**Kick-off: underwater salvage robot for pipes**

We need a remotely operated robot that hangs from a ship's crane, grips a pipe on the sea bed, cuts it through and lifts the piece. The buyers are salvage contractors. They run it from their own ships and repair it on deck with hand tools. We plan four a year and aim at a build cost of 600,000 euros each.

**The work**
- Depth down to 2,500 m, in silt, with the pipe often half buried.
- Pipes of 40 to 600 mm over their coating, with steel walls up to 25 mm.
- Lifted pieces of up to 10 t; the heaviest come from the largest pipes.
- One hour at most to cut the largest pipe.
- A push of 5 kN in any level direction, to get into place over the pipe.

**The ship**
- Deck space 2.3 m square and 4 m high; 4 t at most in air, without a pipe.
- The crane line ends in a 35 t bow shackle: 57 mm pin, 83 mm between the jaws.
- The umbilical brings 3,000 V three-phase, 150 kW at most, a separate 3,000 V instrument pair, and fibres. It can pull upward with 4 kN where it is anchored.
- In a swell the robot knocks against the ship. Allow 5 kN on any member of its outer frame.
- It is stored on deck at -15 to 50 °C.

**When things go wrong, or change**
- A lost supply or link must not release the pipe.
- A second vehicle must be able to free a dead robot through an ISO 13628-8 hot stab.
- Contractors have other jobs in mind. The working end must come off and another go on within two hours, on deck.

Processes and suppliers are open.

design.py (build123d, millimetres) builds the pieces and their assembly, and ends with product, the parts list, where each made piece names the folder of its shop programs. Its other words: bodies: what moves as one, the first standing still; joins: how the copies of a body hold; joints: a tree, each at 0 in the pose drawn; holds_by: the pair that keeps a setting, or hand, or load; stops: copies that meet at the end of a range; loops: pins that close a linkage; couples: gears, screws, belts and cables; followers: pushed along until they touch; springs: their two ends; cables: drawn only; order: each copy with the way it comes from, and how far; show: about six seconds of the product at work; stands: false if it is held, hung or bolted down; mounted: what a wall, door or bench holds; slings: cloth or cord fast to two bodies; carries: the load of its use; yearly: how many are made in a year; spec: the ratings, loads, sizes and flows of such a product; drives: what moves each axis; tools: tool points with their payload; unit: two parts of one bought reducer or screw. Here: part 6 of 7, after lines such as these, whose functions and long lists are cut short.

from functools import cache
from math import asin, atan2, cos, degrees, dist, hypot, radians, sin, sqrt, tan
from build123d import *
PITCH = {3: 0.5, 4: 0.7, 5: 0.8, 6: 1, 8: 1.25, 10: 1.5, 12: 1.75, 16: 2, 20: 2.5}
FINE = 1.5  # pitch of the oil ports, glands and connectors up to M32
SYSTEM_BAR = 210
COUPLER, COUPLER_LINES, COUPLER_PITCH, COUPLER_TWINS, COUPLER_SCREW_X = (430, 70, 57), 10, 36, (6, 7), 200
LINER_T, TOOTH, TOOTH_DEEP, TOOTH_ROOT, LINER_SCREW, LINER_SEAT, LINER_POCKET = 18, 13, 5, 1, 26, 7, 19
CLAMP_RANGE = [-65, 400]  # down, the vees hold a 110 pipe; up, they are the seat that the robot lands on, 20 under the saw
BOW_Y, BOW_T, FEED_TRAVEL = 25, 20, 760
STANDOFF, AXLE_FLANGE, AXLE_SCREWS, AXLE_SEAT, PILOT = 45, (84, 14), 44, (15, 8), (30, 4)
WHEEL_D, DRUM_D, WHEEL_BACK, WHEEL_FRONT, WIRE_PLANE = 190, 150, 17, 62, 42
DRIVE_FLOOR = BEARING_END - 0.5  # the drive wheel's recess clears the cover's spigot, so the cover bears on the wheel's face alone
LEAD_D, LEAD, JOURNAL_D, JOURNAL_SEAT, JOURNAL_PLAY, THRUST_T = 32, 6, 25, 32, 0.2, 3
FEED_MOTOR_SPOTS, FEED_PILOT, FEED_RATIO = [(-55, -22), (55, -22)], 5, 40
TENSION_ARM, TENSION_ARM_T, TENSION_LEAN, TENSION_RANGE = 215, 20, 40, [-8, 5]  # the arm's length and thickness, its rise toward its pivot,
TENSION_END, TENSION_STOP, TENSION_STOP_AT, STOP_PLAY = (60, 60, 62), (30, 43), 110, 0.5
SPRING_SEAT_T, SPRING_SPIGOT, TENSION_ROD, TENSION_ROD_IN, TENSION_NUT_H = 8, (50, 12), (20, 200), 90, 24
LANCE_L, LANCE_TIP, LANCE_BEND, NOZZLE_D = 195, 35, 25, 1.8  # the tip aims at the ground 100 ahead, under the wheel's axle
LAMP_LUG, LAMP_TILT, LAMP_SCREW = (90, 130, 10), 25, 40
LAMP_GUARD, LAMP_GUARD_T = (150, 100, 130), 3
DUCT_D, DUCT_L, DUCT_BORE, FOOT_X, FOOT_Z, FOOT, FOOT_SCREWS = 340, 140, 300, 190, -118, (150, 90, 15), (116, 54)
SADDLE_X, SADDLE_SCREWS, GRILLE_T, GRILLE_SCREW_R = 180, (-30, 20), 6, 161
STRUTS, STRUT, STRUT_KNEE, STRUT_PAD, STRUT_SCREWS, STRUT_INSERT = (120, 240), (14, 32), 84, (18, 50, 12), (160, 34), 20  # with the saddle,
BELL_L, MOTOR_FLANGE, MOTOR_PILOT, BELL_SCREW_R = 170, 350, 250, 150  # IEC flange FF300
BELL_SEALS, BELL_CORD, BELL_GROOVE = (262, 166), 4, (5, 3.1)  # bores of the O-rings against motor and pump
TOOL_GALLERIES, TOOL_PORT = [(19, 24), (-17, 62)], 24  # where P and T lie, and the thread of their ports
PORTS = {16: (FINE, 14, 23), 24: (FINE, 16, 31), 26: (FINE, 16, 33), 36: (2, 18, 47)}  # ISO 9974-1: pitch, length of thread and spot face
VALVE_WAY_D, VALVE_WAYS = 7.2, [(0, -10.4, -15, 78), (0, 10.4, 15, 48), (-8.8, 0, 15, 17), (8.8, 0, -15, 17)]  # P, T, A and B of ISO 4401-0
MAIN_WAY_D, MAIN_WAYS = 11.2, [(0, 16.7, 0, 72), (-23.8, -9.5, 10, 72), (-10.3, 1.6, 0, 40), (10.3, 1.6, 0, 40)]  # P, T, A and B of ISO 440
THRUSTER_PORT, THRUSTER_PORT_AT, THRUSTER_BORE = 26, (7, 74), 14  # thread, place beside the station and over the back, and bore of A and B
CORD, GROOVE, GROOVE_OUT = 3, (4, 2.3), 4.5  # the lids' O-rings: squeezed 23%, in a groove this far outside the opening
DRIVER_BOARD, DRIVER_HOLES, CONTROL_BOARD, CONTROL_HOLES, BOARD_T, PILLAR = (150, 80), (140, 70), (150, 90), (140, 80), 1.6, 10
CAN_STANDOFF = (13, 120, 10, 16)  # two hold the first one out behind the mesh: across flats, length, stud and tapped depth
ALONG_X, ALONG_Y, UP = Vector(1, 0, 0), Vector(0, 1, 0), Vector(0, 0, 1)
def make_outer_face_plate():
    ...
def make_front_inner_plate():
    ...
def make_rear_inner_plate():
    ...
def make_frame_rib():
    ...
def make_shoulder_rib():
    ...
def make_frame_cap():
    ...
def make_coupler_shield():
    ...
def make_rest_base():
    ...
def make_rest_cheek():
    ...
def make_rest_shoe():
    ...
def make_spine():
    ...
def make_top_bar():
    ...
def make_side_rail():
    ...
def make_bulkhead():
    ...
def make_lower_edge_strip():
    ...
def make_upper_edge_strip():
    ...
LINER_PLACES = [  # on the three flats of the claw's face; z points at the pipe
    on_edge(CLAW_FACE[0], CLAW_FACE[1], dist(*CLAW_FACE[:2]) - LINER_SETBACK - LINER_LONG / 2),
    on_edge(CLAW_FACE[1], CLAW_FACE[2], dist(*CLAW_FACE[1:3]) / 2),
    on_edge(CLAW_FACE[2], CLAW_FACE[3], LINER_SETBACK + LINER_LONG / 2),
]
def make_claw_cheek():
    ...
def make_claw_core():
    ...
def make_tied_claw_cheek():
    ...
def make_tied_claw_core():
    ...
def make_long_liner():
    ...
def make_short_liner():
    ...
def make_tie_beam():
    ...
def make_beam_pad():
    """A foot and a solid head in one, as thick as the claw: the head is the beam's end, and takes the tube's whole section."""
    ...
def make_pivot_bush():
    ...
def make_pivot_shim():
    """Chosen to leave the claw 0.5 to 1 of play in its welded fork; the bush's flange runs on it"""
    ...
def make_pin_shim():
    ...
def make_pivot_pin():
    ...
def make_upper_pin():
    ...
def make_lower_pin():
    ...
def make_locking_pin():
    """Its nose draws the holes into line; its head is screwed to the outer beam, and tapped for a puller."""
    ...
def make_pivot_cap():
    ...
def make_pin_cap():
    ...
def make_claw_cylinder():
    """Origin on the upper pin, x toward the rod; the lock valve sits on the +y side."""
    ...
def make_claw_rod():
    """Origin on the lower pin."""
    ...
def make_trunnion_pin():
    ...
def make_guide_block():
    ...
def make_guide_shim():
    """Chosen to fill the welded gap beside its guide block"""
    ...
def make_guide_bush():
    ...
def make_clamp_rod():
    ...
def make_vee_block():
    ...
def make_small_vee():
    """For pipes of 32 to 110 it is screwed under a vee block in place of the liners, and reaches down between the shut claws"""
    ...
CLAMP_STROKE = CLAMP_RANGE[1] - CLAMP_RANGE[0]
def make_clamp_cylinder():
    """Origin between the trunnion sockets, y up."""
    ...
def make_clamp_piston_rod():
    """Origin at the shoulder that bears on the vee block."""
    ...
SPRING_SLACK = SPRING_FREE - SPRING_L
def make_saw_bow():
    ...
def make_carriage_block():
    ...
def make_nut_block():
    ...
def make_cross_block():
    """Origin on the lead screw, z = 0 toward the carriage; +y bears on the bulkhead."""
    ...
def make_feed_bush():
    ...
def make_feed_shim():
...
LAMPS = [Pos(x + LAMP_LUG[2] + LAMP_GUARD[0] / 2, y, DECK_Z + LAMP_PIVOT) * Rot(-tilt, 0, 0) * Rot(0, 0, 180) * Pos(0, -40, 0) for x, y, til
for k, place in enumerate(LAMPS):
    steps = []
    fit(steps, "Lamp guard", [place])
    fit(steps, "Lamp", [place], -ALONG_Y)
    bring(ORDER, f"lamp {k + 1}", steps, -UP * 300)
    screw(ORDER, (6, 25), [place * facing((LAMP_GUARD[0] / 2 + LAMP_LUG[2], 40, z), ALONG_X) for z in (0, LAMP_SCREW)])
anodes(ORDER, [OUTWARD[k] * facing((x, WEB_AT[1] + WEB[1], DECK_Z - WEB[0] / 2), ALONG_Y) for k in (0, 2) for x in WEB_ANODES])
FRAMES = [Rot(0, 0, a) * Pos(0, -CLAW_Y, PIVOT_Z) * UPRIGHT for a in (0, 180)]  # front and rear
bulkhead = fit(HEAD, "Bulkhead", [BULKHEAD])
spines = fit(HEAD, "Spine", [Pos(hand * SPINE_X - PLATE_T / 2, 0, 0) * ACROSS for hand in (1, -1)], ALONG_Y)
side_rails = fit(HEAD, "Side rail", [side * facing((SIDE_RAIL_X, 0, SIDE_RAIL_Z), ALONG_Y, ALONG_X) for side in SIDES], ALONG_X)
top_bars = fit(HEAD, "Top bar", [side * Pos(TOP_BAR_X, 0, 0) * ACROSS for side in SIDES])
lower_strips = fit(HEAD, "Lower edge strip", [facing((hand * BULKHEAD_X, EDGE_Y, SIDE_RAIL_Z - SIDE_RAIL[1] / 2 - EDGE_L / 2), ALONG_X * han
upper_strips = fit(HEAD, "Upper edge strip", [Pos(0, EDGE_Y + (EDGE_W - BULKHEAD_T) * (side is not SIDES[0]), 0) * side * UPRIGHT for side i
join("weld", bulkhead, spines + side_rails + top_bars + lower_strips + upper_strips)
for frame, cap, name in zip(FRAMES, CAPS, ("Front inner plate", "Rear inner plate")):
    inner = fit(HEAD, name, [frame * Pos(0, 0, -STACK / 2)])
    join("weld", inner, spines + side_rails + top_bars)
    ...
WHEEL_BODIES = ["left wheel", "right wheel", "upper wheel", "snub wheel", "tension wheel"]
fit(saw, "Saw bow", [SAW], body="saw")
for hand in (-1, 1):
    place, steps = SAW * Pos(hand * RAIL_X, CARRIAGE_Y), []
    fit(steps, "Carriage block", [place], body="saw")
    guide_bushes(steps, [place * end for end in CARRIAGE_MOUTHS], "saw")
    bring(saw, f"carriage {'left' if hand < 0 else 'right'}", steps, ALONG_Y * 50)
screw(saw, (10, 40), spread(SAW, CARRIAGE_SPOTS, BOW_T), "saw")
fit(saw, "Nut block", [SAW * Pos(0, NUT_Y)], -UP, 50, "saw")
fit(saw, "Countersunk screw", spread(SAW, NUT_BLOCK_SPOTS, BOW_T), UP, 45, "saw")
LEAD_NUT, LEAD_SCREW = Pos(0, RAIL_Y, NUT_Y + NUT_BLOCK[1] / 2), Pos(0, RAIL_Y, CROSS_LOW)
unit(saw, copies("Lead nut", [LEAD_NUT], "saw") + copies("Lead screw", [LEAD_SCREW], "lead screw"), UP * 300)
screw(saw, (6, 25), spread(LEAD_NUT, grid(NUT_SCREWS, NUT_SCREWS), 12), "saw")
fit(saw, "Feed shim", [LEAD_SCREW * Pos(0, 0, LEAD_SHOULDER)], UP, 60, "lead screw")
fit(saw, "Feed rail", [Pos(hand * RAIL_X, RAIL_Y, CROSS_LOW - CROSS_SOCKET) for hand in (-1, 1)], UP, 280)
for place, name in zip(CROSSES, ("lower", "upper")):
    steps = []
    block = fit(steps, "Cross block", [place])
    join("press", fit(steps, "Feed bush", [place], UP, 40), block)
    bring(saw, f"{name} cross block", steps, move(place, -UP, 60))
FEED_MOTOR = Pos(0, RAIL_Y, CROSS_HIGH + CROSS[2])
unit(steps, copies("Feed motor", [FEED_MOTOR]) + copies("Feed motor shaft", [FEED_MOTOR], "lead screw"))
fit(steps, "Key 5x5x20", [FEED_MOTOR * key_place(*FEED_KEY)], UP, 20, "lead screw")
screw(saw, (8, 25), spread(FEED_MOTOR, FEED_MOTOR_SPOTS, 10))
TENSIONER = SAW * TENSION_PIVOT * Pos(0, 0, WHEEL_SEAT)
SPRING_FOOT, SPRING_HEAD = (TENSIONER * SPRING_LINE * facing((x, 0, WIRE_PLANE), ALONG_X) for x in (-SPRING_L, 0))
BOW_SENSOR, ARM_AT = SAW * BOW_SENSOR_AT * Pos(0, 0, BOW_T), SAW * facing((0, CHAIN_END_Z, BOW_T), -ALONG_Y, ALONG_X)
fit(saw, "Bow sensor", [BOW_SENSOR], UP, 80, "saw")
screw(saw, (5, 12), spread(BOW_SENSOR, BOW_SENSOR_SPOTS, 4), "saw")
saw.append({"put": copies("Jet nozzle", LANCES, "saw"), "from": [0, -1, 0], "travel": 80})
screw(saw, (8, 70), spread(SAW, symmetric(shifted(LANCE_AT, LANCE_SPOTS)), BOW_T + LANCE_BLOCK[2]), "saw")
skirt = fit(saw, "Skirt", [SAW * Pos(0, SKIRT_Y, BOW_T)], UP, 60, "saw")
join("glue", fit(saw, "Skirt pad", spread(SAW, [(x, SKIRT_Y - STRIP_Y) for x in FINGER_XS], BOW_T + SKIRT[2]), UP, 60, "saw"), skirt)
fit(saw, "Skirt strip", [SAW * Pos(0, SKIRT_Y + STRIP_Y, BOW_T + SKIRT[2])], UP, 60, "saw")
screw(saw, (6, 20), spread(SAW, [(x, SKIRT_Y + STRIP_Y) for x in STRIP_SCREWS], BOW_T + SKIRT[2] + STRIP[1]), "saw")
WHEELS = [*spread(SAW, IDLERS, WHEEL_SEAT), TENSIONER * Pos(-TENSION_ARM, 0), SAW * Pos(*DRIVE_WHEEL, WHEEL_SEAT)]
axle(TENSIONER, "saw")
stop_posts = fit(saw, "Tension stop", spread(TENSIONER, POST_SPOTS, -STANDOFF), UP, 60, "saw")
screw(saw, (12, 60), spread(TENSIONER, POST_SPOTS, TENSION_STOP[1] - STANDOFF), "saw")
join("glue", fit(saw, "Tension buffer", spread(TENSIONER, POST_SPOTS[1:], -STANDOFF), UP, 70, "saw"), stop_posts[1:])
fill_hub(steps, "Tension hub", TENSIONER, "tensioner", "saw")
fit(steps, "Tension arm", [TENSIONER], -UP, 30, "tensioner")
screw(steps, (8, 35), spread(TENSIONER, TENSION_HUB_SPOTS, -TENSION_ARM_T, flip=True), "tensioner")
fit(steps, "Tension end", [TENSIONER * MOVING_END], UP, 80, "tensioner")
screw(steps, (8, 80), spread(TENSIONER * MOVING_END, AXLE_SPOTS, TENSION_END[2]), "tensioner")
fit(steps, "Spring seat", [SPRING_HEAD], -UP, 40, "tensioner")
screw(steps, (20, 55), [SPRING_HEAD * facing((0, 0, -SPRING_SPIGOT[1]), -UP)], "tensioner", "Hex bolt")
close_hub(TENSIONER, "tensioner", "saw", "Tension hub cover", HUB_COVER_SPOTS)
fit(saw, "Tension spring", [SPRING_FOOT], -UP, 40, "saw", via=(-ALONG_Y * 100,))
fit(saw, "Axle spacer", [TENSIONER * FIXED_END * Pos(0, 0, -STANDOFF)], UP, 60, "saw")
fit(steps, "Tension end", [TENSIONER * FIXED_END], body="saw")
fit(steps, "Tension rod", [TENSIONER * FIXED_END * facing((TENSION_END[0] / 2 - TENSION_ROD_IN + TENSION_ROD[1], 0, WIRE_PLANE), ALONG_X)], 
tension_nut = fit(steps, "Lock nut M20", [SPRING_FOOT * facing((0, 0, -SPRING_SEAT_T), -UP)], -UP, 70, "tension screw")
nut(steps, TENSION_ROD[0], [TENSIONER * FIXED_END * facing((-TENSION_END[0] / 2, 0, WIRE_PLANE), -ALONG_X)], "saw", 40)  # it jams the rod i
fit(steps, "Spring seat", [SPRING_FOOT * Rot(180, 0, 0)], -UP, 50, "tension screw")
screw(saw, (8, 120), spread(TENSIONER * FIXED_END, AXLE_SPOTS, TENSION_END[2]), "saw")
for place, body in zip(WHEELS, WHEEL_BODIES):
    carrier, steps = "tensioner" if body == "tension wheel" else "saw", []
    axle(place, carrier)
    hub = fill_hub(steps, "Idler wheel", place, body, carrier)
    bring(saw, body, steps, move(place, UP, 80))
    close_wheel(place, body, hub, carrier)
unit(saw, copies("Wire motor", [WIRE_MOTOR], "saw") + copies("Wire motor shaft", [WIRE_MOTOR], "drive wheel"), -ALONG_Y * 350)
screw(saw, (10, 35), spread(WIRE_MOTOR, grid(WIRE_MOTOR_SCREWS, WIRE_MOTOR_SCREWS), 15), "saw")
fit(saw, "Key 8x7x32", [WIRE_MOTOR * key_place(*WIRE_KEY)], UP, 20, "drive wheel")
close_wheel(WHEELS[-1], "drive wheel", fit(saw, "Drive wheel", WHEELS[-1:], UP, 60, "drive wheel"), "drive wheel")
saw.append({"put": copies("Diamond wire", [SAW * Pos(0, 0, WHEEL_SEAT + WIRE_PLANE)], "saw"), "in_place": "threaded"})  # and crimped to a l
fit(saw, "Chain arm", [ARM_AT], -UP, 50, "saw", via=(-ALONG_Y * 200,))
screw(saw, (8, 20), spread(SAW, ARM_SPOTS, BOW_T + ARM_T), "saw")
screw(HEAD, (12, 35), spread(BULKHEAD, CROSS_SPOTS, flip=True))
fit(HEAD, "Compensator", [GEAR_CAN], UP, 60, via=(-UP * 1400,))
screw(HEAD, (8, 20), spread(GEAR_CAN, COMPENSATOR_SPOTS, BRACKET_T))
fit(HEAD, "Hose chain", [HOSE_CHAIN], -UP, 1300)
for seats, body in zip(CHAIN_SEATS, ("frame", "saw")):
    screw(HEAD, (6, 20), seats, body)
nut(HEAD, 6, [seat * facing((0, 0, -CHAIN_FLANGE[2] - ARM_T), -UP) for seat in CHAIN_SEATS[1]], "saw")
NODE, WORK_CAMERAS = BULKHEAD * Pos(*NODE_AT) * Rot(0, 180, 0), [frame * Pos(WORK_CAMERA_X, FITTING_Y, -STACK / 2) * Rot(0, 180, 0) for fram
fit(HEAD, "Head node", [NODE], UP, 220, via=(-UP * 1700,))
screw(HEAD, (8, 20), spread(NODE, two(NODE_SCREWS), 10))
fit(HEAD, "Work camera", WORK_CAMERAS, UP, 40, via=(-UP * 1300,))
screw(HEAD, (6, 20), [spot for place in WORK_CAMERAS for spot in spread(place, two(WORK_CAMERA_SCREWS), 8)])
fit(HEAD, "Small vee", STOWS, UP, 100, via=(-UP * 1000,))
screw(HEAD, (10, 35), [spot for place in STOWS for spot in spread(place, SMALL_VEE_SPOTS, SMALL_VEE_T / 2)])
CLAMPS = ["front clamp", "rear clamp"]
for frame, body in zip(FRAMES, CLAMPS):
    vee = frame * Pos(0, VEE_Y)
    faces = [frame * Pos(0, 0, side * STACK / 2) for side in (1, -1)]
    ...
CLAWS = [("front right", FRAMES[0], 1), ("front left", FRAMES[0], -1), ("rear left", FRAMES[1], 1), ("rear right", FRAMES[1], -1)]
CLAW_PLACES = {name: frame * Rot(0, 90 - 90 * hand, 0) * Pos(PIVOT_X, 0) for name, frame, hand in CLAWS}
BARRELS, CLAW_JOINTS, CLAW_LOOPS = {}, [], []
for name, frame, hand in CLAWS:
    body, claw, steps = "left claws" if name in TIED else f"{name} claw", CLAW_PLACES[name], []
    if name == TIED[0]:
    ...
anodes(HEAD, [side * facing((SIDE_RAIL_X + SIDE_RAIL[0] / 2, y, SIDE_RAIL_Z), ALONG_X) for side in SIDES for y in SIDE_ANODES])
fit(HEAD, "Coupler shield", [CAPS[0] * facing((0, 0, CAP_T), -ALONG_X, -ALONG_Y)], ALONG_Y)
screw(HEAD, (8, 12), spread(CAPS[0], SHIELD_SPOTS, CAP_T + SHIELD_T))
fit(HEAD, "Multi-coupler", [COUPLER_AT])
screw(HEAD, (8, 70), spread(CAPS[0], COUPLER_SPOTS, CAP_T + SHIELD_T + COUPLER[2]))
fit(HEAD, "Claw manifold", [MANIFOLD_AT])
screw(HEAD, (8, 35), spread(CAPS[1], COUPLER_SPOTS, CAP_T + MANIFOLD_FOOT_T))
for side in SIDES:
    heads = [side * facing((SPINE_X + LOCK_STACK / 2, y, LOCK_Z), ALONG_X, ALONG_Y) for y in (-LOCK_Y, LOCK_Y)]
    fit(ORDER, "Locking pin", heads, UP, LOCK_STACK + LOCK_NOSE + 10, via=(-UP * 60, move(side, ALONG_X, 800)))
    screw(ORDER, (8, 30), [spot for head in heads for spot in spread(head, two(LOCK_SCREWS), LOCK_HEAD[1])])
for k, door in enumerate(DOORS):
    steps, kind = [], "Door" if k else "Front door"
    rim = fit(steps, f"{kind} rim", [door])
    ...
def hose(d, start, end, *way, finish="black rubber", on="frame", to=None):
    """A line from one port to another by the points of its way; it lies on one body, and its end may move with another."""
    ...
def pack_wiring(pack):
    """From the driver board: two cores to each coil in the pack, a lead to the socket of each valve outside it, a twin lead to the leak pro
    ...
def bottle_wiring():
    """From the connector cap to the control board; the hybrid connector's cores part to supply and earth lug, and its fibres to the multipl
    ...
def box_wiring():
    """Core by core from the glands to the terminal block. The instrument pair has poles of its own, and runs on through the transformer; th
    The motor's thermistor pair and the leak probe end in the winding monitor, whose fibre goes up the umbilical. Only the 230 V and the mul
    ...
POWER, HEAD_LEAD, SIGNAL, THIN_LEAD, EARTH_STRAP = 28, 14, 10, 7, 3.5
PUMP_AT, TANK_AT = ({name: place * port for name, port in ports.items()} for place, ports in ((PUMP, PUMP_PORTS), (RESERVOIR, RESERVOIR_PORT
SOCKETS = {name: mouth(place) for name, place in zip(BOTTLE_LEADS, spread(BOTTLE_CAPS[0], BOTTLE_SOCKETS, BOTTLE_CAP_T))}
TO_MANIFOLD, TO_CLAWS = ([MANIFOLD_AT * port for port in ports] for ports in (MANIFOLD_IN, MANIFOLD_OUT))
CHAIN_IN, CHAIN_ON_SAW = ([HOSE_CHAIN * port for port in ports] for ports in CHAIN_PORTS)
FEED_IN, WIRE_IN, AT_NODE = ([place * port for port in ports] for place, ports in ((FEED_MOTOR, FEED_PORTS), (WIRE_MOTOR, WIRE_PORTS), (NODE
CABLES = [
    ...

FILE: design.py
    hose(THIN_LEAD, SOCKETS["pump"], PUMP_AT["control"]),  # the pump's pressure control and sensors
    hose(THIN_LEAD, SOCKETS["depth gauge"], DEPTH_GAUGE * Pos(DEPTH_PLUG), (407, 825, 2329)),  # depth gauge
    hose(THIN_LEAD, SOCKETS["front lamp"], LAMPS[0] * Pos(LAMP_PLUG), (306, 546, 2212), (240, 155, 2175), (232, -77, 2059), (233, -228, 1972), (165, -607, 1963), (97, -719, 2068), (-22, -736, 2115), finish="#c9c23a rubber"),  # front lamp
    hose(THIN_LEAD, SOCKETS["left lamp"], LAMPS[1] * Pos(LAMP_PLUG), (286, 759, 2233), (285, 737, 2223), (238, 713, 2205), (4, 647, 2159), (-178, 526, 2022), (-375, 320, 1994), (-572, -30, 2056), (-733, -230, 2128), (-778, -264, 2122), finish="#c9c23a rubber"),  # left lamp
    hose(HEAD_LEAD, SOCKETS["head"], AT_NODE[0], (337, 767, 2246), (106, 682, 2167), (-560, 562, 2225), (-629, 399, 2118), (-581, 295, 1950)),  # the head's node; it is unplugged there to change the head
    hose(THIN_LEAD, AT_NODE[1], WORK_CAMERAS[0] * WORK_CAMERA_PLUG, (-255, 16, 1895), (4, -252, 1765), (366, -474, 1506)),  # front work camera

    hose(THIN_LEAD, AT_NODE[2], WORK_CAMERAS[1] * WORK_CAMERA_PLUG, (-416, 207, 1854), (-477, 483, 1580)),  # rear work camera
    hose(THIN_LEAD, AT_NODE[3], TO_MANIFOLD[2], (-334, 345, 1895)),  # the claws' travel and pressure
    hose(THIN_LEAD, AT_NODE[4], FEED_MOTOR * FEED_PLUG, (-342, 150, 1879)),  # the feed's turn counter
    hose(THIN_LEAD, AT_NODE[5], CHAIN_IN[4], (-451, 212, 1799), (-460, 209, 1803), (-526, 159, 1752), (-568, 109, 1755), (-538, -81, 1569), (-467, -309, 1386), (-380, -475, 1275)),  # the saw's sensors, into the chain
    hose(THIN_LEAD, CHAIN_ON_SAW[5], WIRE_IN[3], (-383, -83, 1002), on="saw"),  # wire speed
    hose(THIN_LEAD, CHAIN_ON_SAW[6], BOW_SENSOR * BOW_SENSOR_PLUG, (-375, -245, 967), (-323, -256, 931), (-317, -142, 926), (-308, -49, 924), (-264, -9, 922), (-185, -3, 878), (-126, -8, 834), on="saw"),  # bow sensor, tied along the chain's arm and the bow, behind the wheels
    # Inside the housings
    *pack_wiring("Thruster"), *pack_wiring("Tool"), *bottle_wiring(), *box_wiring(),
]

# ======================================================================== Pieces
STEEL, STAINLESS, ALUMINIUM, BRONZE = "structural steel S355", "stainless steel 316", "aluminium 6061-T6", "phosphor bronze"
TEMPERED = "alloy steel 42CrMo4"  # bought quenched and tempered to 32 HRC at most, so that the anodes' hydrogen does not crack it
PAINT, WHITE, SATIN, BRIGHT, DARK = "#d3d7d9 paint", "#f2f3f4 paint", "aluminium", "stainless steel", "#26282b paint"
MADE = {
    (STEEL, PAINT): ["Column", "Column foot", "Deck", "Corner plate", "Inner coupling beam", "Outer coupling beam", "Inner web", "Outer web", "Column cap", "Lift eye", "Long rail", "Post", "Short rail", "Corner guard", "Roof sheet", "Thruster pad",
                     "Thruster stand", "Stand gusset", "Ring foot", "Lamp lug", "Hinge block", "Door strike", "Ring band", "Ring segment", "Ring post", "Ring rib", "Door rim", "Front door rim", "Door tab", "Door mullion", "Bulkhead", "Spine", "Side rail",
                     "Top bar", "Lower edge strip", "Upper edge strip", "Front inner plate", "Rear inner plate", "Frame rib", "Shoulder rib", "Frame cap", "Outer face plate", "Rest base", "Rest cheek", "Rest shoe", "Claw core", "Claw cheek",
                     "Tied claw core", "Tied claw cheek", "Tie beam",
                     "Beam pad", "Lug doubler", "Spine seat", "Guide horn", "Socket guard", "Column saddle"],
    (STEEL, WHITE): ["Coupler shield"],
    (STEEL, DARK): ["Box base", "Box wall", "Box flange", "Box lid", "Gland plate", "Motor pad"],
    (ALUMINIUM, DARK): ["Rack foot", "Rack plate", "Rack gusset", "Rack shelf"],
    (ALUMINIUM, "#e07818 paint"): ["Inlet grille", "Outlet grille"],
    (ALUMINIUM, SATIN): ["Thruster pack housing", "Tool pack housing", "Bottle tube", "Connector cap", "Plain cap", "Saw bow", "Carriage block", "Nut block", "Cross block", "Tension end", "Axle spacer", "Idler wheel",
                         "Drive wheel", "Wheel cover", "Guide block", "Vee block", "Tension arm", "Tension hub", "Tension hub cover", "Thruster manifold"],
    ("aluminium 5052-H32", SATIN): ["Chassis", "Bottle foot"],
    (STAINLESS, BRIGHT): ["Thruster pack bezel", "Tool pack bezel", "Lamp guard", "Skirt strip", "Wheel axle", "End washer", "Trunnion pin", "Guide shim", "Pivot pin", "Locking pin", "Pivot cap", "Pin cap",
                          "Pivot shim", "Pin shim", "Feed shim", "Clamp rod", "Small vee", "Spring seat", "Tension stop", "Chain arm", "Tool pack hood"],
    ("stainless steel 304", BRIGHT): ["Tension spring"],
    (TEMPERED, "chrome"): ["Upper pin", "Lower pin"],
    (TEMPERED, "zinc"): ["Long liner", "Short liner"],
    (BRONZE, "bronze"): ["Pivot bush", "Feed bush"],
    ("acetal (POM)", "white plastic"): ["Guide bush"],
    ("TPU", "#8c1420 plastic"): ["Wheel liner", "Tension buffer"],
    ("acrylic", "clear"): ["Thruster pack lid", "Tool pack lid"],
    ("rubber NBR", "black rubber"): ["Skirt"],
    ("rubber NBR", "white rubber"): ["Skirt pad"],
    ("FR4", "white plastic"): ["Driver board", "Control board"],
}


def bought(name, finish, grams, material=STAINLESS, threads=()):
    return {"bought": name, "finish": finish, "material": material, "grams": grams, **({"threads": list(threads)} if threads else {})}


def thread(d, pitch, start, way, depth, male=False):
    return {"male": male, "d": d, "pitch": pitch, "from": list(start), "to": list(Vector(*start) + way * depth)}


def fitting(name, finish, grams, d, pitch=FINE):
    return bought(name, finish, grams, threads=[thread(d, pitch, (0, 0, 0), -UP, 12, True)])


THRUSTER = "hydraulic thruster, 300 propeller, 40 cm3 bent-axis motor, 350 kgf at 190 bar"
CLAW_RAM = "subsea hydraulic cylinder 63/40 x 300 with lock valve that relieves each side at 350 bar, eye ends with self-lubricating bushes for 35 mm pins, 210 bar, 350 static"
CLAMP_RAM = f"subsea hydraulic cylinder 50/28 x {CLAMP_STROKE} with trunnion sockets and a lock valve that relieves at 250 bar, 210 bar"
MAIN_MOTOR = "oil-filled submersible motor 3000 V 150 kW, 1780 rpm, flange FF300, with thermistors"
PUMP_UNIT = "tandem axial piston pump 160 + 50 cm3, 210 bar, SAE D flange and spline, with relief valves, pressure and temperature sensors, and an electronic pressure control for each section, 24 V 1.5 A, that idles at 20 bar without a signal"
FEED_UNIT = f"subsea oil-filled worm gearmotor {FEED_RATIO}:1 with 13 cm3 orbital hydraulic motor, slip clutch 17 N m, absolute turn counter and compensator port, 3000 m"
WIRE_UNIT = "plug-in axial piston motor 28 cm3, 350 bar, ISO 3019-2 flange 100, sea water shaft seal, speed pick-up"
LEAD_UNIT = "trapezoidal lead screw Tr32x6 in stainless steel with machined ends and flanged bronze nut"
SENSOR_THREADS = [thread(8, PITCH[8], (x, y, 0), UP, 14) for x, y in SENSOR_SPOTS]
DUCT_THREADS = [thread(5, PITCH[5], (x, y, end * DUCT_L / 2), -UP * end, 14) for x, y in GRILLE_SPOTS for end in (-1, 1)] + [thread(8, PITCH[8], (DUCT_D / 2, 0, z), -ALONG_X, 14) for z in SADDLE_SCREWS]
DUCT_THREADS += [thread(6, PITCH[6], (x, y, -DUCT_L / 2), UP, STRUT_INSERT) for x, y in STRUT_SPOTS]
BOUGHT = {
    "Thruster drive": bought(THRUSTER, "#f5b800 paint", 17000, ALUMINIUM),
    "Thruster duct": bought("thruster nozzle for a 300 propeller, with threaded inserts", "#1f2f8c plastic", 3100, "PA6", DUCT_THREADS),
    "Propeller": bought(THRUSTER, "#b85c14 paint", 2600, ALUMINIUM),
    "Claw cylinder": bought(CLAW_RAM, BRIGHT, 13500),
    "Claw rod": bought(CLAW_RAM, "chrome", 7000),
    "Clamp cylinder": bought(CLAMP_RAM, BRIGHT, 9500),
    "Clamp piston rod": bought(CLAMP_RAM, "chrome", 3300),
    "Main motor": bought(MAIN_MOTOR, DARK, 410000, "steel", [thread(16, PITCH[16], (x, y, 0), -UP, 30) for x, y in BELL_SPOTS]),
    "Main motor shaft": bought(MAIN_MOTOR, BRIGHT, 6200, "steel"),
    "Bell housing": bought("sealed bell housing 350 x 170, FF300 to SAE D, with O-ring grooves and oil port", SATIN, 11500, ALUMINIUM, [thread(20, PITCH[20], (x, y, BELL_L), -UP, 36) for x, y in PUMP_SPOTS]),
    **{f"{name} O-ring": bought(f"O-ring {bore} x {BELL_CORD}, nbr", "black rubber", round(bore / 20), "rubber NBR") for name, bore in zip(("Motor", "Pump"), BELL_SEALS)},
    "Pump": bought(PUMP_UNIT, DARK, 88000, "cast iron"),
    "Pump shaft": bought(PUMP_UNIT, BRIGHT, 2600, "steel"),
    "Shaft coupling": bought("oil-proof flexible jaw coupling, size 75, bore 60 with keyway and SAE D spline, 1920 N m", "blackened steel", 10500, "steel"),
    "Feed motor": bought(FEED_UNIT, DARK, 5200, "cast iron"),
    "Feed motor shaft": bought(FEED_UNIT, BRIGHT, 170),
    "Wire motor": bought(WIRE_UNIT, DARK, 10000, "cast iron"),
    "Wire motor shaft": bought(WIRE_UNIT, BRIGHT, 600, threads=[thread(10, PITCH[10], (0, 0, STANDOFF + DRIVE_FLOOR - 1), -UP, 22)]),
    "Lead screw": bought(LEAD_UNIT, BRIGHT, 5300),
    "Lead nut": bought(LEAD_UNIT, "bronze", 950, BRONZE),
    "Feed rail": bought("ground stainless shaft 40 f7 x 1036", "chrome", 10200),
    "Tension rod": {"bought": f"ROD M{TENSION_ROD[0]}x{TENSION_ROD[1]}", "material": STAINLESS, "finish": BRIGHT},
    "Bow sensor": bought("subsea inductive position sensor, 80 range, repeats to 0.1, 24 V 1 W, 3000 m", "black plastic", 380),
    "Hose chain": bought("plastic energy chain 104 x 44, radius 145, 1050 long, with end flanges and its four hoses and sensor lead laid in", "black plastic", 4400, "PA6"),
    "Diamond wire": bought("diamond wire with crimp sleeve, 10.5 mm beads on rubber-coated steel rope", "#2c2c2e rubber", 1100, "steel"),
    "Reservoir": bought("pressure-compensated oil reservoir 35 l with level rod, filled", DARK, 52000, ALUMINIUM),
    "Compensator": bought("bladder compensator 0.7 l, 0.7 bar", BRIGHT, 2400),
    "Large compensator": bought("spring-loaded diaphragm compensator 3 l, 0.7 bar, with fill coupling and level rod, filled with insulating oil", BRIGHT, 6500, ALUMINIUM),
    "Oil cooler": bought("subsea finned tube oil cooler with two inlets, 45 kW at 40 K in a current and 15 in still water, 380 l/min, 25 bar, with bypass", SATIN, 21000, ALUMINIUM),
    "Pressure filter": bought("pressure filter 10 micron, 300 l/min, 315 bar, with clogging indicator", BRIGHT, 11000, threads=[thread(36, PORTS[36][0], FILTER_PORTS[0].position, ALONG_X, PORTS[36][1])]),
    "Tool filter": bought("pressure filter 10 micron, 100 l/min, 315 bar, with clogging indicator", BRIGHT, 5000),
    "Return filter": bought("return filter 10 micron, 380 l/min, 25 bar, with bypass", BRIGHT, 9000),
    "Jet pump": bought("high-pressure water pump with hydraulic motor and inlet strainer, 50 l/min at 150 bar", DARK, 32000),
    "Jet nozzle": bought(f"jetting lance with clamp block and {NOZZLE_D} mm nozzle at {LANCE_BEND} degrees, 25 l/min at 150 bar", BRIGHT, 1700),
    **{f"{use} valve": bought(f"proportional 4/3 valve ISO 4401-03, {flow} l/min, 315 bar, springs centre it with P shut and A and B to tank, two coils 24 V 0.7 A, oil immersed", "#cfe0ee paint", 2000, "steel")
       for use, flow in (("Motor", 70), ("Cylinder", 25))},
    "Feed valve": bought("proportional 4/3 valve ISO 4401-03 with a fine-feed spool, 2 l/min at half stroke and 20 at full at 8 bar, 315 bar, springs centre it with P shut and A and B to tank, two coils 24 V 0.7 A, oil immersed", "#cfe0ee paint", 2000, "steel"),
    "Feed compensator": bought("two-way pressure compensator with shuttle valve, sandwich plate ISO 4401-03, 8 bar, 25 l/min, 315 bar", "zinc", 1200, "steel"),
    "Thruster valve": bought("subsea two-stage proportional 4/3 valve ISO 4401-05, 85 l/min at 10 bar, 315 bar, springs centre it with P shut and A and B to tank, two potted coils 24 V 0.7 A on a moulded lead, 3000 m", DARK, 7500, "steel"),
    "Multi-coupler": bought(f"subsea hydraulic multi-coupler, {COUPLER_LINES} lines, 250 bar", BRIGHT, 11000),
    "Claw manifold": bought("four-section rotary flow divider 250 bar with phasing reliefs, turn counter, pressure sensor and ISO 13628-8 hot stab receptacle behind shuttle valves", BRIGHT, 19000),
    "Head node": bought("subsea sensor and camera node, six ports, Ethernet, 24 V 4 W, 3000 m", "black plastic", 1900, ALUMINIUM),
    "Work camera": bought("subsea wide-angle network camera with ring of lamps, 24 V 14 W, 3000 m", "black plastic", 900, ALUMINIUM),
    "Service fitting": fitting("crimped hose end M16x1.5 with ISO 9974-2 face seal, up to DN16, 350 bar", "#1f9d74 paint", 110, 16),
    "Thruster fitting": fitting("crimped hose end M26x1.5 with ISO 9974-2 face seal, up to DN19, 250 bar", BRIGHT, 210, THRUSTER_PORT),
    "Supply fitting": fitting("crimped 90 degree swivel hose end M24x1.5 with ISO 9974-2 face seal, up to DN22, 320 bar", "#c81e1e paint", 220, 24),
    "Main fitting": fitting("crimped 90 degree swivel hose end M36x2 with ISO 9974-2 face seal, up to DN38, 250 bar", "#c81e1e paint", 720, 36, 2),
    "Relief valve": fitting("subsea relief valve M16x1.5 with face seal and hand bleed, opens at 1 bar, holds 600 bar from outside", BRIGHT, 70, 16),
    "Gallery plug": fitting("screw plug M24x1.5 with ISO 9974-4 face seal, 400 bar", BRIGHT, 60, TOOL_PORT),
    "Drain plug": fitting("screw plug M16x1.5 with ISO 9974-4 face seal", BRIGHT, 25, 16),
    "Connector": fitting("subsea bulkhead connector M16x1.5 with keyed plug, 8 pins, 15 A, 600 bar", "#c81e1e plastic", 90, 16),
    "Hybrid connector": fitting("subsea bulkhead connector M16x1.5 with keyed plug, 250 V 5 A with earth, two fibres, 600 bar", "#c81e1e plastic", 110, 16),
    "Earth lug": bought("bare ring terminal 6 mm2, M6", "tin", 2.1, "copper, tinned"),
    "Power gland": fitting("subsea cable penetrator M32x1.5, 3.3 kV, 60 A, three cores and earth, with a screened 3.3 kV pair, fibres and tails", BRIGHT, 420, 32),
    "Umbilical socket": bought("umbilical receptacle 3.3 kV, three power cores 60 A, two instrument cores 5 A, earth and four fibres", BRIGHT, 2000),
    "Transformer": bought("oil-immersed transformer 3000/230 V, 2 kVA, with an earthed screen, primary fuses, and a 3.15 A fuse and 30 mA earth-fault relay on its earthed secondary", "copper", 22000, "steel"),
    "Terminal block": bought("terminal block 3.3 kV 63 A, six poles", "#8a4b22 plastic", 1200, "bakelite"),
    "Winding monitor": bought("potted thermistor and leak relay with surge arresters and fibre-optic output, inputs isolated for 10 kV, 230 V 3 W, oil immersed, 300 bar", "black plastic", 500, "PBT-GF30 V0"),
    "Power supply": bought("power supply 230 V to 24 V 400 W, conduction cooled", SATIN, 650, ALUMINIUM),
    "Multiplexer": bought("fibre multiplexer with attitude sensor, video, Ethernet and RS-485, 24 V 6 W", "black plastic", 220, ALUMINIUM),
    "Camera": bought("subsea colour camera with spot lamp, 24 V 12 W, 3000 m", BRIGHT, 2600, threads=SENSOR_THREADS),
    "Sonar": bought("imaging sonar 24 V 20 W, 3000 m", "#3a3a3c plastic", 3900, ALUMINIUM, SENSOR_THREADS),
    "Lamp": bought("subsea LED lamp 24 V 40 W, 3000 m", "black plastic", 1100, ALUMINIUM, [thread(6, PITCH[6], (LAMP_GUARD[0] / 2 - LAMP_GUARD_T, 40, z), -ALONG_X, 16) for z in (0, LAMP_SCREW)]),
    "Depth gauge": bought("depth gauge 400 bar, 24 V 1 W, 4-20 mA", BRIGHT, 1200),
    "Leak probe": bought("self-adhesive leak probe, two electrodes under a sponge", "white plastic", 1, "FR4"),
    "Door mesh": bought("welded wire mesh 54 x 54 x 4, cut to 1354 x 814", WHITE, 4100, "steel"),
    "Front door mesh": bought("welded wire mesh 54 x 54 x 4, cut to 1354 x 814 and notched", WHITE, 3600, "steel"),
    "Anode": bought("aluminium alloy disc anode 56 x 25", "zinc", 140, "aluminium"),
    "Bearing inner ring": {"bought": "BEARING 6205"},
    "Bearing outer ring": {"bought": "BEARING 6205"},
    "Shaft seal": bought("rotary shaft seal 32 x 47 x 7, type AS with dirt lip, nbr", "black rubber", 15, "rubber NBR"),
    "Seal sleeve": bought("ceramic-coated, ground shaft sleeve 25 x 32 x 14", "chrome", 35),
    "Hub O-ring": {"bought": "ORING 52x2.5", "material": "rubber NBR"},
    "Bottle O-ring": {"bought": "ORING 145x4", "material": "rubber NBR"},
    **{name: bought(f"O-ring {bore} x {CORD}, nbr", "black rubber", 10, "rubber NBR") for name, bore in (("Thruster pack O-ring", 365), ("Tool pack O-ring", 370), ("Box O-ring", 365))},
    "Hub plug": bought("pressure-compensating plug M24x1.5 with rolling diaphragm of 3 cm3 and bonded seal", BRIGHT, 35, threads=[thread(24, FINE, (0, 0, 0), -UP, 9, True)]),
    "Grease nipple": bought("grease nipple M8x1, DIN 71412 A, straight", BRIGHT, 4, threads=[thread(8, 1, (0, 0, 0), -UP, 5.5, True)]),
    "Pillar": bought("male-female hexagon standoff M3 x 10 + 6, 5.5 across flats, brass", "brass", 2, "brass", [thread(3, PITCH[3], (0, 0, -0.75), -UP, 5.25, True), thread(3, PITCH[3], (0, 0, PILLAR), -UP, 6)]),
    "Can standoff": bought("male-female hexagon standoff M8 x 120 + 10, 13 across flats, stainless", BRIGHT, 135, threads=[thread(8, PITCH[8], (0, 0, 0), -UP, CAN_STANDOFF[2], True), thread(8, PITCH[8], (0, 0, CAN_STANDOFF[1]), -UP, CAN_STANDOFF[3])]),
    "Countersunk screw": {"bought": "ISO10642 M8x35", "material": STAINLESS, "finish": BRIGHT},
    **{f"Key {w}x{h}x{length}": bought(f"parallel key DIN6885 A {w} x {h} x {length}", BRIGHT, round(w * h * length / 135), material)
       for (_, (w, h, length), _), material in ((FEED_KEY, STAINLESS), (WIRE_KEY, STAINLESS), (MOTOR_KEY, "steel C45"))},
    **{name: {"bought": standard, "material": STAINLESS, "finish": BRIGHT} for name, standard in SCREWS.items()},
}
PLANNED = {"Tension end": {"threads": [thread(20, PITCH[20], (TENSION_END[0] / 2, 0, WIRE_PLANE), -ALONG_X, TENSION_END[0])]}}

def all_of(name, piece):
    return [place * piece for place in PLACES[name]]


def spin(name, place, on="frame"):
    return {"name": name, "type": "hinge", "on": on, "moves": name, "at": point(place), "axis": turn(place, UP)}


def slide(name, place, travel, on="frame"):
    return {"name": name, "type": "slide", "on": on, "moves": name, "at": point(place), "axis": [0, 0, 1], "range": travel}


def pressure_way(place, port, station, ways, bore):
    """The oil's way from a supply port to the last valve."""
    return {"of": "oil", "bar": SYSTEM_BAR, "in": point(place * port, (0, 0, -25)), "out": point(place * valve_ways(station, ways)[0][0], (0, 0, -6)), "bore": bore}


FLOWS = [pressure_way(THRUSTER_MANIFOLD, MANIFOLD_SUPPLY[0], MANIFOLD_STATIONS[-1], MAIN_WAYS, 11), pressure_way(PACK_PLACES["Tool"], pack_ports("Tool")["supply"][0], TOOL_STATIONS[-1], VALVE_WAYS, 7)]

if __name__ == "__main__":
    assembly = Compound(children=[
        *all_of("Column", make_column()),  # Column
        *all_of("Deck", make_deck()),  # Deck
        *all_of("Corner plate", make_corner_plate()),  # Corner plate
        *all_of("Lug doubler", make_lug_doubler()),  # Lug doubler
        *all_of("Column foot", make_column_foot()),  # Column foot
        *all_of("Column saddle", make_column_saddle()),  # Column saddle
        *all_of("Inner coupling beam", make_inner_coupling_beam()),  # Inner coupling beam
        *all_of("Outer coupling beam", make_outer_coupling_beam()),  # Outer coupling beam
        *all_of("Inner web", make_inner_web()),  # Inner web
        *all_of("Outer web", make_outer_web()),  # Outer web
        *all_of("Spine seat", make_spine_seat()),  # Spine seat
        *all_of("Guide horn", make_guide_horn()),  # Guide horn
        *all_of("Column cap", make_column_cap()),  # Column cap
        *all_of("Lift eye", make_lift_eye()),  # Lift eye
        *all_of("Socket guard", make_socket_guard()),  # Socket guard
        *all_of("Long rail", make_long_rail()),  # Long rail
        *all_of("Post", make_post()),  # Post
        *all_of("Short rail", make_short_rail()),  # Short rail
        *all_of("Corner guard", make_corner_guard()),  # Corner guard
        *all_of("Roof sheet", make_roof_sheet()),  # Roof sheet
        *all_of("Thruster pad", make_thruster_pad()),  # Thruster pad
        *all_of("Thruster stand", make_thruster_stand()),  # Thruster stand
        *all_of("Stand gusset", make_stand_gusset()),  # Stand gusset
        *all_of("Ring foot", make_ring_foot()),  # Ring foot
        *all_of("Lamp lug", make_lamp_lug()),  # Lamp lug
        *all_of("Hinge block", make_hinge_block()),  # Hinge block
        *all_of("Door strike", make_door_strike()),  # Door strike
        *all_of("Ring band", make_ring_band()),  # Ring band
        *all_of("Ring segment", make_ring_segment()),  # Ring segment
        *all_of("Ring post", make_ring_post()),  # Ring post
        *all_of("Ring rib", make_ring_rib()),  # Ring rib
        *all_of("Umbilical socket", make_umbilical_socket()),  # Umbilical socket
        *all_of("Thruster drive", make_thruster_drive()),  # Thruster drive
        *all_of("Propeller", make_propeller()),  # Propeller
        *all_of("Inlet grille", make_inlet_grille()),  # Inlet grille
        *all_of("Thruster duct", make_thruster_duct()),  # Thruster duct
        *all_of("Outlet grille", make_outlet_grille()),  # Outlet grille
        *all_of("Motor pad", make_motor_pad()),  # Motor pad
        *all_of("Main motor", make_main_motor()),  # Main motor
        *all_of("Main motor shaft", make_main_motor_shaft()),  # Main motor shaft
        *all_of("Key 18x11x70", make_key(18, 11, 70)),  # Key 18x11x70
        *all_of("Shaft coupling", make_shaft_coupling()),  # Shaft coupling
        *all_of("Bell housing", make_bell_housing()),  # Bell housing
        *all_of("Motor O-ring", make_o_ring(BELL_SEALS[0], BELL_CORD)),  # Motor O-ring
        *all_of("Pump O-ring", make_o_ring(BELL_SEALS[1], BELL_CORD)),  # Pump O-ring
        *all_of("Pump", make_pump()),  # Pump
        *all_of("Pump shaft", make_pump_shaft()),  # Pump shaft
        *all_of("Rack foot", make_rack_foot()),  # Rack foot
        *all_of("Rack plate", make_rack_plate()),  # Rack plate
        *all_of("Rack gusset", make_rack_gusset()),  # Rack gusset
        *all_of("Rack shelf", make_rack_shelf()),  # Rack shelf
        *all_of("Thruster pack housing", make_thruster_pack_housing()),  # Thruster pack housing
        *all_of("Leak probe", make_leak_probe()),  # Leak probe
        *all_of("Motor valve", make_valve()),  # Motor valve
        *all_of("Pillar", make_pillar()),  # Pillar
        *all_of("Driver board", make_driver_board()),  # Driver board
        *all_of("Service fitting", make_service_fitting()),  # Service fitting
        *all_of("Main fitting", make_elbow(36)),  # Main fitting
        *all_of("Supply fitting", make_elbow(24)),  # Supply fitting
        *all_of("Connector", make_connector()),  # Connector
        *all_of("Relief valve", make_relief_valve()),  # Relief valve
        *all_of("Drain plug", make_drain_plug()),  # Drain plug
        *all_of("Thruster pack O-ring", make_thruster_pack_o_ring()),  # Thruster pack O-ring
        *all_of("Thruster pack lid", make_thruster_pack_lid()),  # Thruster pack lid
        *all_of("Thruster pack bezel", make_thruster_pack_bezel()),  # Thruster pack bezel
        *all_of("Tool pack housing", make_tool_pack_housing()),  # Tool pack housing
        *all_of("Cylinder valve", make_valve()),  # Cylinder valve
        *all_of("Feed valve", make_valve()),  # Feed valve
        *all_of("Feed compensator", make_feed_compensator()),  # Feed compensator
        *all_of("Tool pack O-ring", make_tool_pack_o_ring()),  # Tool pack O-ring
        *all_of("Tool pack lid", make_tool_pack_lid()),  # Tool pack lid
        *all_of("Tool pack bezel", make_tool_pack_bezel()),  # Tool pack bezel
        *all_of("Tool pack hood", make_tool_pack_hood()),  # Tool pack hood
        *all_of("Pressure filter", make_filter({0: 52, 1: 52, 2: 20}, 36)),  # Pressure filter
        *all_of("Can standoff", make_can_standoff()),  # Can standoff
        *all_of("Compensator", make_compensator()),  # Compensator
        *all_of("Return filter", make_filter({1: 58, 2: 68})),  # Return filter
        *all_of("Camera", make_camera()),  # Camera
        *all_of("Sonar", make_sonar()),  # Sonar
        *all_of("Jet pump", make_jet_pump()),  # Jet pump
        *all_of("Reservoir", make_reservoir()),  # Reservoir
        *all_of("Thruster manifold", make_thruster_manifold()),  # Thruster manifold
        *all_of("Gallery plug", make_gallery_plug()),  # Gallery plug
        *all_of("Thruster valve", make_thruster_valve()),  # Thruster valve
        *all_of("Thruster fitting", make_thruster_fitting()),  # Thruster fitting
        *all_of("Tool filter", make_tool_filter()),  # Tool filter
        *all_of("Box base", make_box_base()),  # Box base
        *all_of("Box wall", make_box_wall()),  # Box wall
        *all_of("Box flange", make_box_flange()),  # Box flange
        *all_of("Gland plate", make_gland_plate()),  # Gland plate
        *all_of("Transformer", make_transformer()),  # Transformer
        *all_of("Terminal block", make_terminal_block()),  # Terminal block
        *all_of("Winding monitor", make_winding_monitor()),  # Winding monitor
        *all_of("Earth lug", make_earth_lug()),  # Earth lug
        *all_of("Box O-ring", make_box_o_ring()),  # Box O-ring
        *all_of("Box lid", make_box_lid()),  # Box lid
        *all_of("Power gland", make_power_gland()),  # Power gland
        *all_of("Hybrid connector", make_connector()),  # Hybrid connector
        *all_of("Oil cooler", make_oil_cooler()),  # Oil cooler
        *all_of("Large compensator", make_large_compensator()),  # Large compensator
        *all_of("Bottle tube", make_bottle_tube()),  # Bottle tube
        *all_of("Connector cap", make_connector_cap()),  # Connector cap
        *all_of("Bottle O-ring", make_o_ring(145, 4)),  # Bottle O-ring
        *all_of("Chassis", make_chassis()),  # Chassis
        *all_of("Power supply", make_power_supply()),  # Power supply
        *all_of("Multiplexer", make_multiplexer()),  # Multiplexer
        *all_of("Control board", make_control_board()),  # Control board
        *all_of("Bottle foot", make_bottle_foot()),  # Bottle foot
        *all_of("Plain cap", make_plain_cap()),  # Plain cap
        *all_of("Depth gauge", make_depth_gauge()),  # Depth gauge
        *all_of("Lamp guard", make_lamp_guard()),  # Lamp guard
        *all_of("Lamp", make_lamp()),  # Lamp
        *all_of("Anode", make_anode()),  # Anode
        *all_of("Bulkhead", make_bulkhead()),  # Bulkhead
        *all_of("Spine", make_spine()),  # Spine
        *all_of("Side rail", make_side_rail()),  # Side rail
        *all_of("Top bar", make_top_bar()),  # Top bar
        *all_of("Lower edge strip", make_lower_edge_strip()),  # Lower edge strip
        *all_of("Upper edge strip", make_upper_edge_strip()),  # Upper edge strip
        *all_of("Front inner plate", make_front_inner_plate()),  # Front inner plate
        *all_of("Frame rib", make_frame_rib()),  # Frame rib
        *all_of("Shoulder rib", make_shoulder_rib()),  # Shoulder rib
        *all_of("Frame cap", make_frame_cap()),  # Frame cap
        *all_of("Outer face plate", make_outer_face_plate()),  # Outer face plate
        *all_of("Rest base", make_rest_base()),  # Rest base
        *all_of("Rest cheek", make_rest_cheek()),  # Rest cheek
        *all_of("Rest shoe", make_rest_shoe()),  # Rest shoe
        *all_of("Rear inner plate", make_rear_inner_plate()),  # Rear inner plate
        *all_of("Saw bow", make_saw_bow()),  # Saw bow
        *all_of("Carriage block", make_carriage_block()),  # Carriage block
        *all_of("Guide bush", make_guide_bush()),  # Guide bush
        *all_of("Nut block", make_nut_block()),  # Nut block
        *all_of("Countersunk screw", make_countersunk_screw()),  # Countersunk screw
        *all_of("Lead nut", make_lead_nut()),  # Lead nut
        *all_of("Lead screw", make_lead_screw()),  # Lead screw
        *all_of("Feed shim", make_feed_shim()),  # Feed shim

        *all_of("Feed rail", make_feed_rail()),  # Feed rail
        *all_of("Cross block", make_cross_block()),  # Cross block
        *all_of("Feed bush", make_feed_bush()),  # Feed bush
        *all_of("Feed motor", make_feed_motor()),  # Feed motor
        *all_of("Feed motor shaft", make_feed_motor_shaft()),  # Feed motor shaft
        *all_of("Key 5x5x20", make_key(5, 5, 20)),  # Key 5x5x20
        *all_of("Tension end", make_tension_end()),  # Tension end
        *all_of("Tension arm", make_tension_arm()),  # Tension arm
        *all_of("Tension hub", make_tension_hub()),  # Tension hub
        *all_of("Tension hub cover", make_tension_hub_cover()),  # Tension hub cover
        *all_of("Tension stop", make_tension_stop()),  # Tension stop
        *all_of("Tension buffer", make_tension_buffer()),  # Tension buffer
        *all_of("Tension rod", make_tension_rod()),  # Tension rod
        *all_of("Spring seat", make_spring_seat()),  # Spring seat
        *all_of("Tension spring", make_tension_spring()),  # Tension spring
        *all_of("Bow sensor", make_bow_sensor()),  # Bow sensor
        *all_of("Skirt", make_skirt()),  # Skirt
        *all_of("Skirt pad", make_skirt_pad()),  # Skirt pad
        *all_of("Skirt strip", make_skirt_strip()),  # Skirt strip
        *all_of("Axle spacer", make_axle_spacer()),  # Axle spacer
        *all_of("Wheel axle", make_wheel_axle()),  # Wheel axle
        *all_of("Seal sleeve", make_seal_sleeve()),  # Seal sleeve
        *all_of("Idler wheel", make_idler_wheel()),  # Idler wheel
        *all_of("Shaft seal", make_shaft_seal()),  # Shaft seal
        *all_of("Bearing outer ring", make_outer_ring()),  # Bearing outer ring
        *all_of("Bearing inner ring", make_inner_ring()),  # Bearing inner ring
        *all_of("Hub O-ring", make_o_ring(52, 2.5)),  # Hub O-ring
        *all_of("End washer", make_end_washer()),  # End washer
        *all_of("Wheel liner", make_wheel_liner()),  # Wheel liner
        *all_of("Wheel cover", make_wheel_cover()),  # Wheel cover
        *all_of("Hub plug", make_hub_plug()),  # Hub plug
        *all_of("Wire motor", make_wire_motor()),  # Wire motor
        *all_of("Wire motor shaft", make_wire_motor_shaft()),  # Wire motor shaft
        *all_of("Key 8x7x32", make_key(8, 7, 32)),  # Key 8x7x32
        *all_of("Drive wheel", make_drive_wheel()),  # Drive wheel
        *all_of("Diamond wire", make_diamond_wire()),  # Diamond wire
        *all_of("Chain arm", make_chain_arm()),  # Chain arm
        *all_of("Jet nozzle", make_jet_nozzle()),  # Jet nozzle
        *all_of("Hose chain", make_hose_chain()),  # Hose chain
        *all_of("Head node", make_head_node()),  # Head node
        *all_of("Work camera", make_work_camera()),  # Work camera
        *all_of("Small vee", make_small_vee()),  # Small vee
        *all_of("Clamp cylinder", make_clamp_cylinder()),  # Clamp cylinder
        *all_of("Clamp piston rod", make_clamp_piston_rod()),  # Clamp piston rod
        *all_of("Trunnion pin", make_trunnion_pin()),  # Trunnion pin
        *all_of("Guide block", make_guide_block()),  # Guide block
        *all_of("Guide shim", make_guide_shim()),  # Guide shim
        *all_of("Vee block", make_vee_block()),  # Vee block
        *all_of("Clamp rod", make_clamp_rod()),  # Clamp rod
        *all_of("Long liner", make_long_liner()),  # Long liner
        *all_of("Claw core", make_claw_core()),  # Claw core
        *all_of("Claw cheek", make_claw_cheek()),  # Claw cheek
        *all_of("Tied claw core", make_tied_claw_core()),  # Tied claw core
        *all_of("Tied claw cheek", make_tied_claw_cheek()),  # Tied claw cheek
        *all_of("Pivot bush", make_pivot_bush()),  # Pivot bush
        *all_of("Short liner", make_short_liner()),  # Short liner
        *all_of("Pivot shim", make_pivot_shim()),  # Pivot shim
        *all_of("Pin shim", make_pin_shim()),  # Pin shim
        *all_of("Pivot pin", make_pivot_pin()),  # Pivot pin
        *all_of("Pivot cap", make_pivot_cap()),  # Pivot cap
        *all_of("Grease nipple", make_grease_nipple()),  # Grease nipple
        *all_of("Claw cylinder", make_claw_cylinder()),  # Claw cylinder
        *all_of("Claw rod", make_claw_rod()),  # Claw rod
        *all_of("Upper pin", make_upper_pin()),  # Upper pin
        *all_of("Pin cap", make_pin_cap()),  # Pin cap
        *all_of("Lower pin", make_lower_pin()),  # Lower pin
        *all_of("Tie beam", make_tie_beam()),  # Tie beam
        *all_of("Beam pad", make_beam_pad()),  # Beam pad
        *all_of("Coupler shield", make_coupler_shield()),  # Coupler shield
        *all_of("Multi-coupler", make_multi_coupler()),  # Multi-coupler
        *all_of("Claw manifold", make_claw_manifold()),  # Claw manifold
        *all_of("Locking pin", make_locking_pin()),  # Locking pin
        *all_of("Front door rim", make_front_door_rim()),  # Front door rim
        *all_of("Front door mesh", make_front_door_mesh()),  # Front door mesh
        *all_of("Door tab", make_door_tab()),  # Door tab
        *all_of("Door mullion", make_door_mullion()),  # Door mullion
        *all_of("Door rim", make_door_rim()),  # Door rim
        *all_of("Door mesh", make_door_mesh()),  # Door mesh
        *all_of("Cap screw M3x6", make_cap_screw(3, 6)),  # Cap screw M3x6
        *all_of("Cap screw M4x8", make_cap_screw(4, 8)),  # Cap screw M4x8
        *all_of("Cap screw M5x12", make_cap_screw(5, 12)),  # Cap screw M5x12
        *all_of("Cap screw M5x16", make_cap_screw(5, 16)),  # Cap screw M5x16
        *all_of("Cap screw M5x50", make_cap_screw(5, 50)),  # Cap screw M5x50
        *all_of("Cap screw M5x90", make_cap_screw(5, 90)),  # Cap screw M5x90
        *all_of("Cap screw M6x8", make_cap_screw(6, 8)),  # Cap screw M6x8
        *all_of("Cap screw M6x10", make_cap_screw(6, 10)),  # Cap screw M6x10
        *all_of("Cap screw M6x12", make_cap_screw(6, 12)),  # Cap screw M6x12
        *all_of("Cap screw M6x16", make_cap_screw(6, 16)),  # Cap screw M6x16
        *all_of("Cap screw M6x20", make_cap_screw(6, 20)),  # Cap screw M6x20
        *all_of("Cap screw M6x25", make_cap_screw(6, 25)),  # Cap screw M6x25
        *all_of("Cap screw M6x30", make_cap_screw(6, 30)),  # Cap screw M6x30
        *all_of("Cap screw M6x35", make_cap_screw(6, 35)),  # Cap screw M6x35
        *all_of("Cap screw M6x40", make_cap_screw(6, 40)),  # Cap screw M6x40
        *all_of("Cap screw M8x12", make_cap_screw(8, 12)),  # Cap screw M8x12
        *all_of("Cap screw M8x16", make_cap_screw(8, 16)),  # Cap screw M8x16
        *all_of("Cap screw M8x20", make_cap_screw(8, 20)),  # Cap screw M8x20
        *all_of("Cap screw M8x25", make_cap_screw(8, 25)),  # Cap screw M8x25
        *all_of("Cap screw M8x30", make_cap_screw(8, 30)),  # Cap screw M8x30
        *all_of("Cap screw M8x35", make_cap_screw(8, 35)),  # Cap screw M8x35
        *all_of("Cap screw M8x70", make_cap_screw(8, 70)),  # Cap screw M8x70
        *all_of("Cap screw M8x80", make_cap_screw(8, 80)),  # Cap screw M8x80
        *all_of("Cap screw M8x120", make_cap_screw(8, 120)),  # Cap screw M8x120
        *all_of("Cap screw M10x20", make_cap_screw(10, 20)),  # Cap screw M10x20
        *all_of("Cap screw M10x25", make_cap_screw(10, 25)),  # Cap screw M10x25
        *all_of("Cap screw M10x30", make_cap_screw(10, 30)),  # Cap screw M10x30
        *all_of("Cap screw M10x35", make_cap_screw(10, 35)),  # Cap screw M10x35
        *all_of("Cap screw M10x40", make_cap_screw(10, 40)),  # Cap screw M10x40
        *all_of("Cap screw M10x80", make_cap_screw(10, 80)),  # Cap screw M10x80
        *all_of("Cap screw M10x120", make_cap_screw(10, 120)),  # Cap screw M10x120
        *all_of("Cap screw M10x130", make_cap_screw(10, 130)),  # Cap screw M10x130
        *all_of("Cap screw M12x30", make_cap_screw(12, 30)),  # Cap screw M12x30
        *all_of("Cap screw M12x35", make_cap_screw(12, 35)),  # Cap screw M12x35
        *all_of("Cap screw M12x60", make_cap_screw(12, 60)),  # Cap screw M12x60
        *all_of("Cap screw M16x45", make_cap_screw(16, 45)),  # Cap screw M16x45
        *all_of("Cap screw M16x60", make_cap_screw(16, 60)),  # Cap screw M16x60
        *all_of("Hex bolt M10x16", make_hex_bolt(10, 16)),  # Hex bolt M10x16
        *all_of("Hex bolt M12x25", make_hex_bolt(12, 25)),  # Hex bolt M12x25
        *all_of("Hex bolt M16x65", make_hex_bolt(16, 65)),  # Hex bolt M16x65
        *all_of("Hex bolt M20x55", make_hex_bolt(20, 55)),  # Hex bolt M20x55
        *all_of("Lock nut M6", make_lock_nut(6)),  # Lock nut M6
        *all_of("Lock nut M10", make_lock_nut(10)),  # Lock nut M10
        *all_of("Lock nut M16", make_lock_nut(16)),  # Lock nut M16
        *all_of("Lock nut M20", make_lock_nut(20)),  # Lock nut M20
    ])

TIP_LINERS = [f"Long liner-{2 * (len(CLAMPS) + k) + 1}" for k in range(len(CLAWS))]
SHUT = {name: 31 for name in ("left claws", "front right claw", "rear right claw")}  # on a 600 pipe
product = {
    "name": "Subsea pipe gripping and cutting robot",
    "yearly": 4,
    "pieces": {**{name: {"folder": name.lower().replace(" ", "_"), "material": material, "finish": finish, **PLANNED.get(name, {})} for (material, finish), names in MADE.items() for name in names}, **BOUGHT},
    "bodies": BODIES,
    "joins": JOINS,

    "joints": [
        *CLAW_JOINTS,
        *[slide(name, frame, CLAMP_RANGE) for name, frame in zip(CLAMPS, FRAMES)],
        slide("saw", LEAD_NUT, [0, FEED_TRAVEL]),
        spin("lead screw", LEAD_SCREW),
        {**spin("tensioner", TENSIONER, "saw"), "axis": [0, 1, 0], "range": TENSION_RANGE},  # it floats between the wire and the spring
        {**spin("tension screw", SPRING_FOOT * Rot(180, 0, 0), "saw"), "type": "screw", "pitch": PITCH[20], "range": [0, SPRING_SLACK * 360 / PITCH[20]], "holds_by": [*tension_nut, "Tension rod-1"]},  # run back, it frees the wire
        spin("drive wheel", WHEELS[-1], "saw"),
        *[spin(name, place, "tensioner" if name == "tension wheel" else "saw") for name, place in zip(WHEEL_BODIES, WHEELS)],
        *[spin(name, place) for name, place in zip(PROPELLERS, THRUSTERS)],
        spin("pump drive", MOTOR),
    ],
    "stops": [
        {"joint": "saw", "at": 0, "between": ["Guide bush-1", "Cross block-1"]},
        {"joint": "saw", "at": FEED_TRAVEL, "between": ["Guide bush-2", "Cross block-2"]},
        *[{"joint": "tensioner", "at": at, "between": ["Tension arm-1", stop]} for at, stop in zip(TENSION_RANGE, ("Tension stop-1", "Tension buffer-1"))],
        {"joint": "tension screw", "at": SPRING_SLACK * 360 / PITCH[20], "between": [*tension_nut, "Tension end-2"]},
        *[{"joint": name, "at": at, "between": [f"Clamp piston rod-{k + 1}", f"Clamp cylinder-{k + 1}"]} for k, name in enumerate(CLAMPS) for at in CLAMP_RANGE],
    ],
    "loops": CLAW_LOOPS,
    "couples": [
        {"follows": "lead screw", "drive": "saw", "ratio": -360 / LEAD, "between": ["Lead screw-1", "Lead nut-1"], "unit": True},
        *[{"follows": name, "drive": "drive wheel", "between": [f"Wheel liner-{k + 1}", f"Wheel liner-{len(WHEELS)}"], "belt": "Diamond wire-1", "crossed": name == "snub wheel"} for k, name in enumerate(WHEEL_BODIES)],
    ],
    "springs": [{"copy": "Tension spring-1", "from": ["tension screw", point(SPRING_FOOT)], "to": ["tensioner", point(SPRING_HEAD)]}],
    "followers": [{"joint": "tensioner", "between": [f"Wheel liner-{len(WHEEL_BODIES)}", "Diamond wire-1"], "toward": 1}],  # the spring swings the tension wheel against the wire
    "slings": [["Hose chain-1", "frame", "saw"]],
    "drives": [
        # 65 kN at 210 bar on a lever of 350 to 420, less friction; the left claws have two cylinders.
        # The claws share one valve and a flow divider, which keeps them in step, and the clamps another valve; they are listed one by one
        *[{"joint": name, "by": [f"Claw cylinder-{k}", f"Claw rod-{k}"], "rated": 21500 * count, "peak": 26000 * count, "speed": 6, "brake": True} for name, k, count in (("front right claw", 1, 1), ("left claws", 2, 2), ("rear right claw", 4, 1))],
        # The vees reach pipes from 110 up, and with the small vees from 32; claws that push harder drive them back over their relief valves
        *[{"joint": name, "by": [f"Clamp cylinder-{k + 1}", f"Clamp piston rod-{k + 1}"], "rated": 38000, "peak": 41000, "speed": 50, "brake": True} for k, name in enumerate(CLAMPS)],
        # 17 N m at the slip clutch, on a self-locking screw of 6 lead; the motor turns 1500 rpm at full speed, and 87 at a cutting feed of 13 mm/min.
        # That is 1.13 l/min, a good quarter of the feed spool's stroke behind its pressure compensator; the turn counter closes the loop
        {"joint": "saw", "by": ["Feed motor-1", "Feed motor shaft-1"], "rated": 3000, "peak": 3700, "speed": 3.75, "brake": True},
        # 2200 rpm, 20 m/s at the wire, 13 kW at 140 bar
        {"joint": "drive wheel", "by": ["Wire motor-1", "Wire motor shaft-1"], "rated": 56, "peak": 85, "speed": 13200},
        # 70 l/min each at 190 bar: the main pump drives any four at full speed, and loses 18 bar in valve (7), manifold (4), hoses (3), filters and cooler (4)
        *[{"joint": name, "by": [f"Thruster drive-{k + 1}", f"Propeller-{k + 1}"], "rated": 110, "peak": 123, "speed": 10500} for k, name in enumerate(PROPELLERS)],
        {"joint": "pump drive", "by": ["Main motor-1", "Main motor shaft-1"], "rated": 805, "peak": 1600, "speed": 10680},
    ],
    "tools": [{"on": TIP_LINERS[1], "at": point(CLAW_PLACES["front left"] * LINER_PLACES[0], (0, 0, LINER_T)), "payload_kg": 10000}],
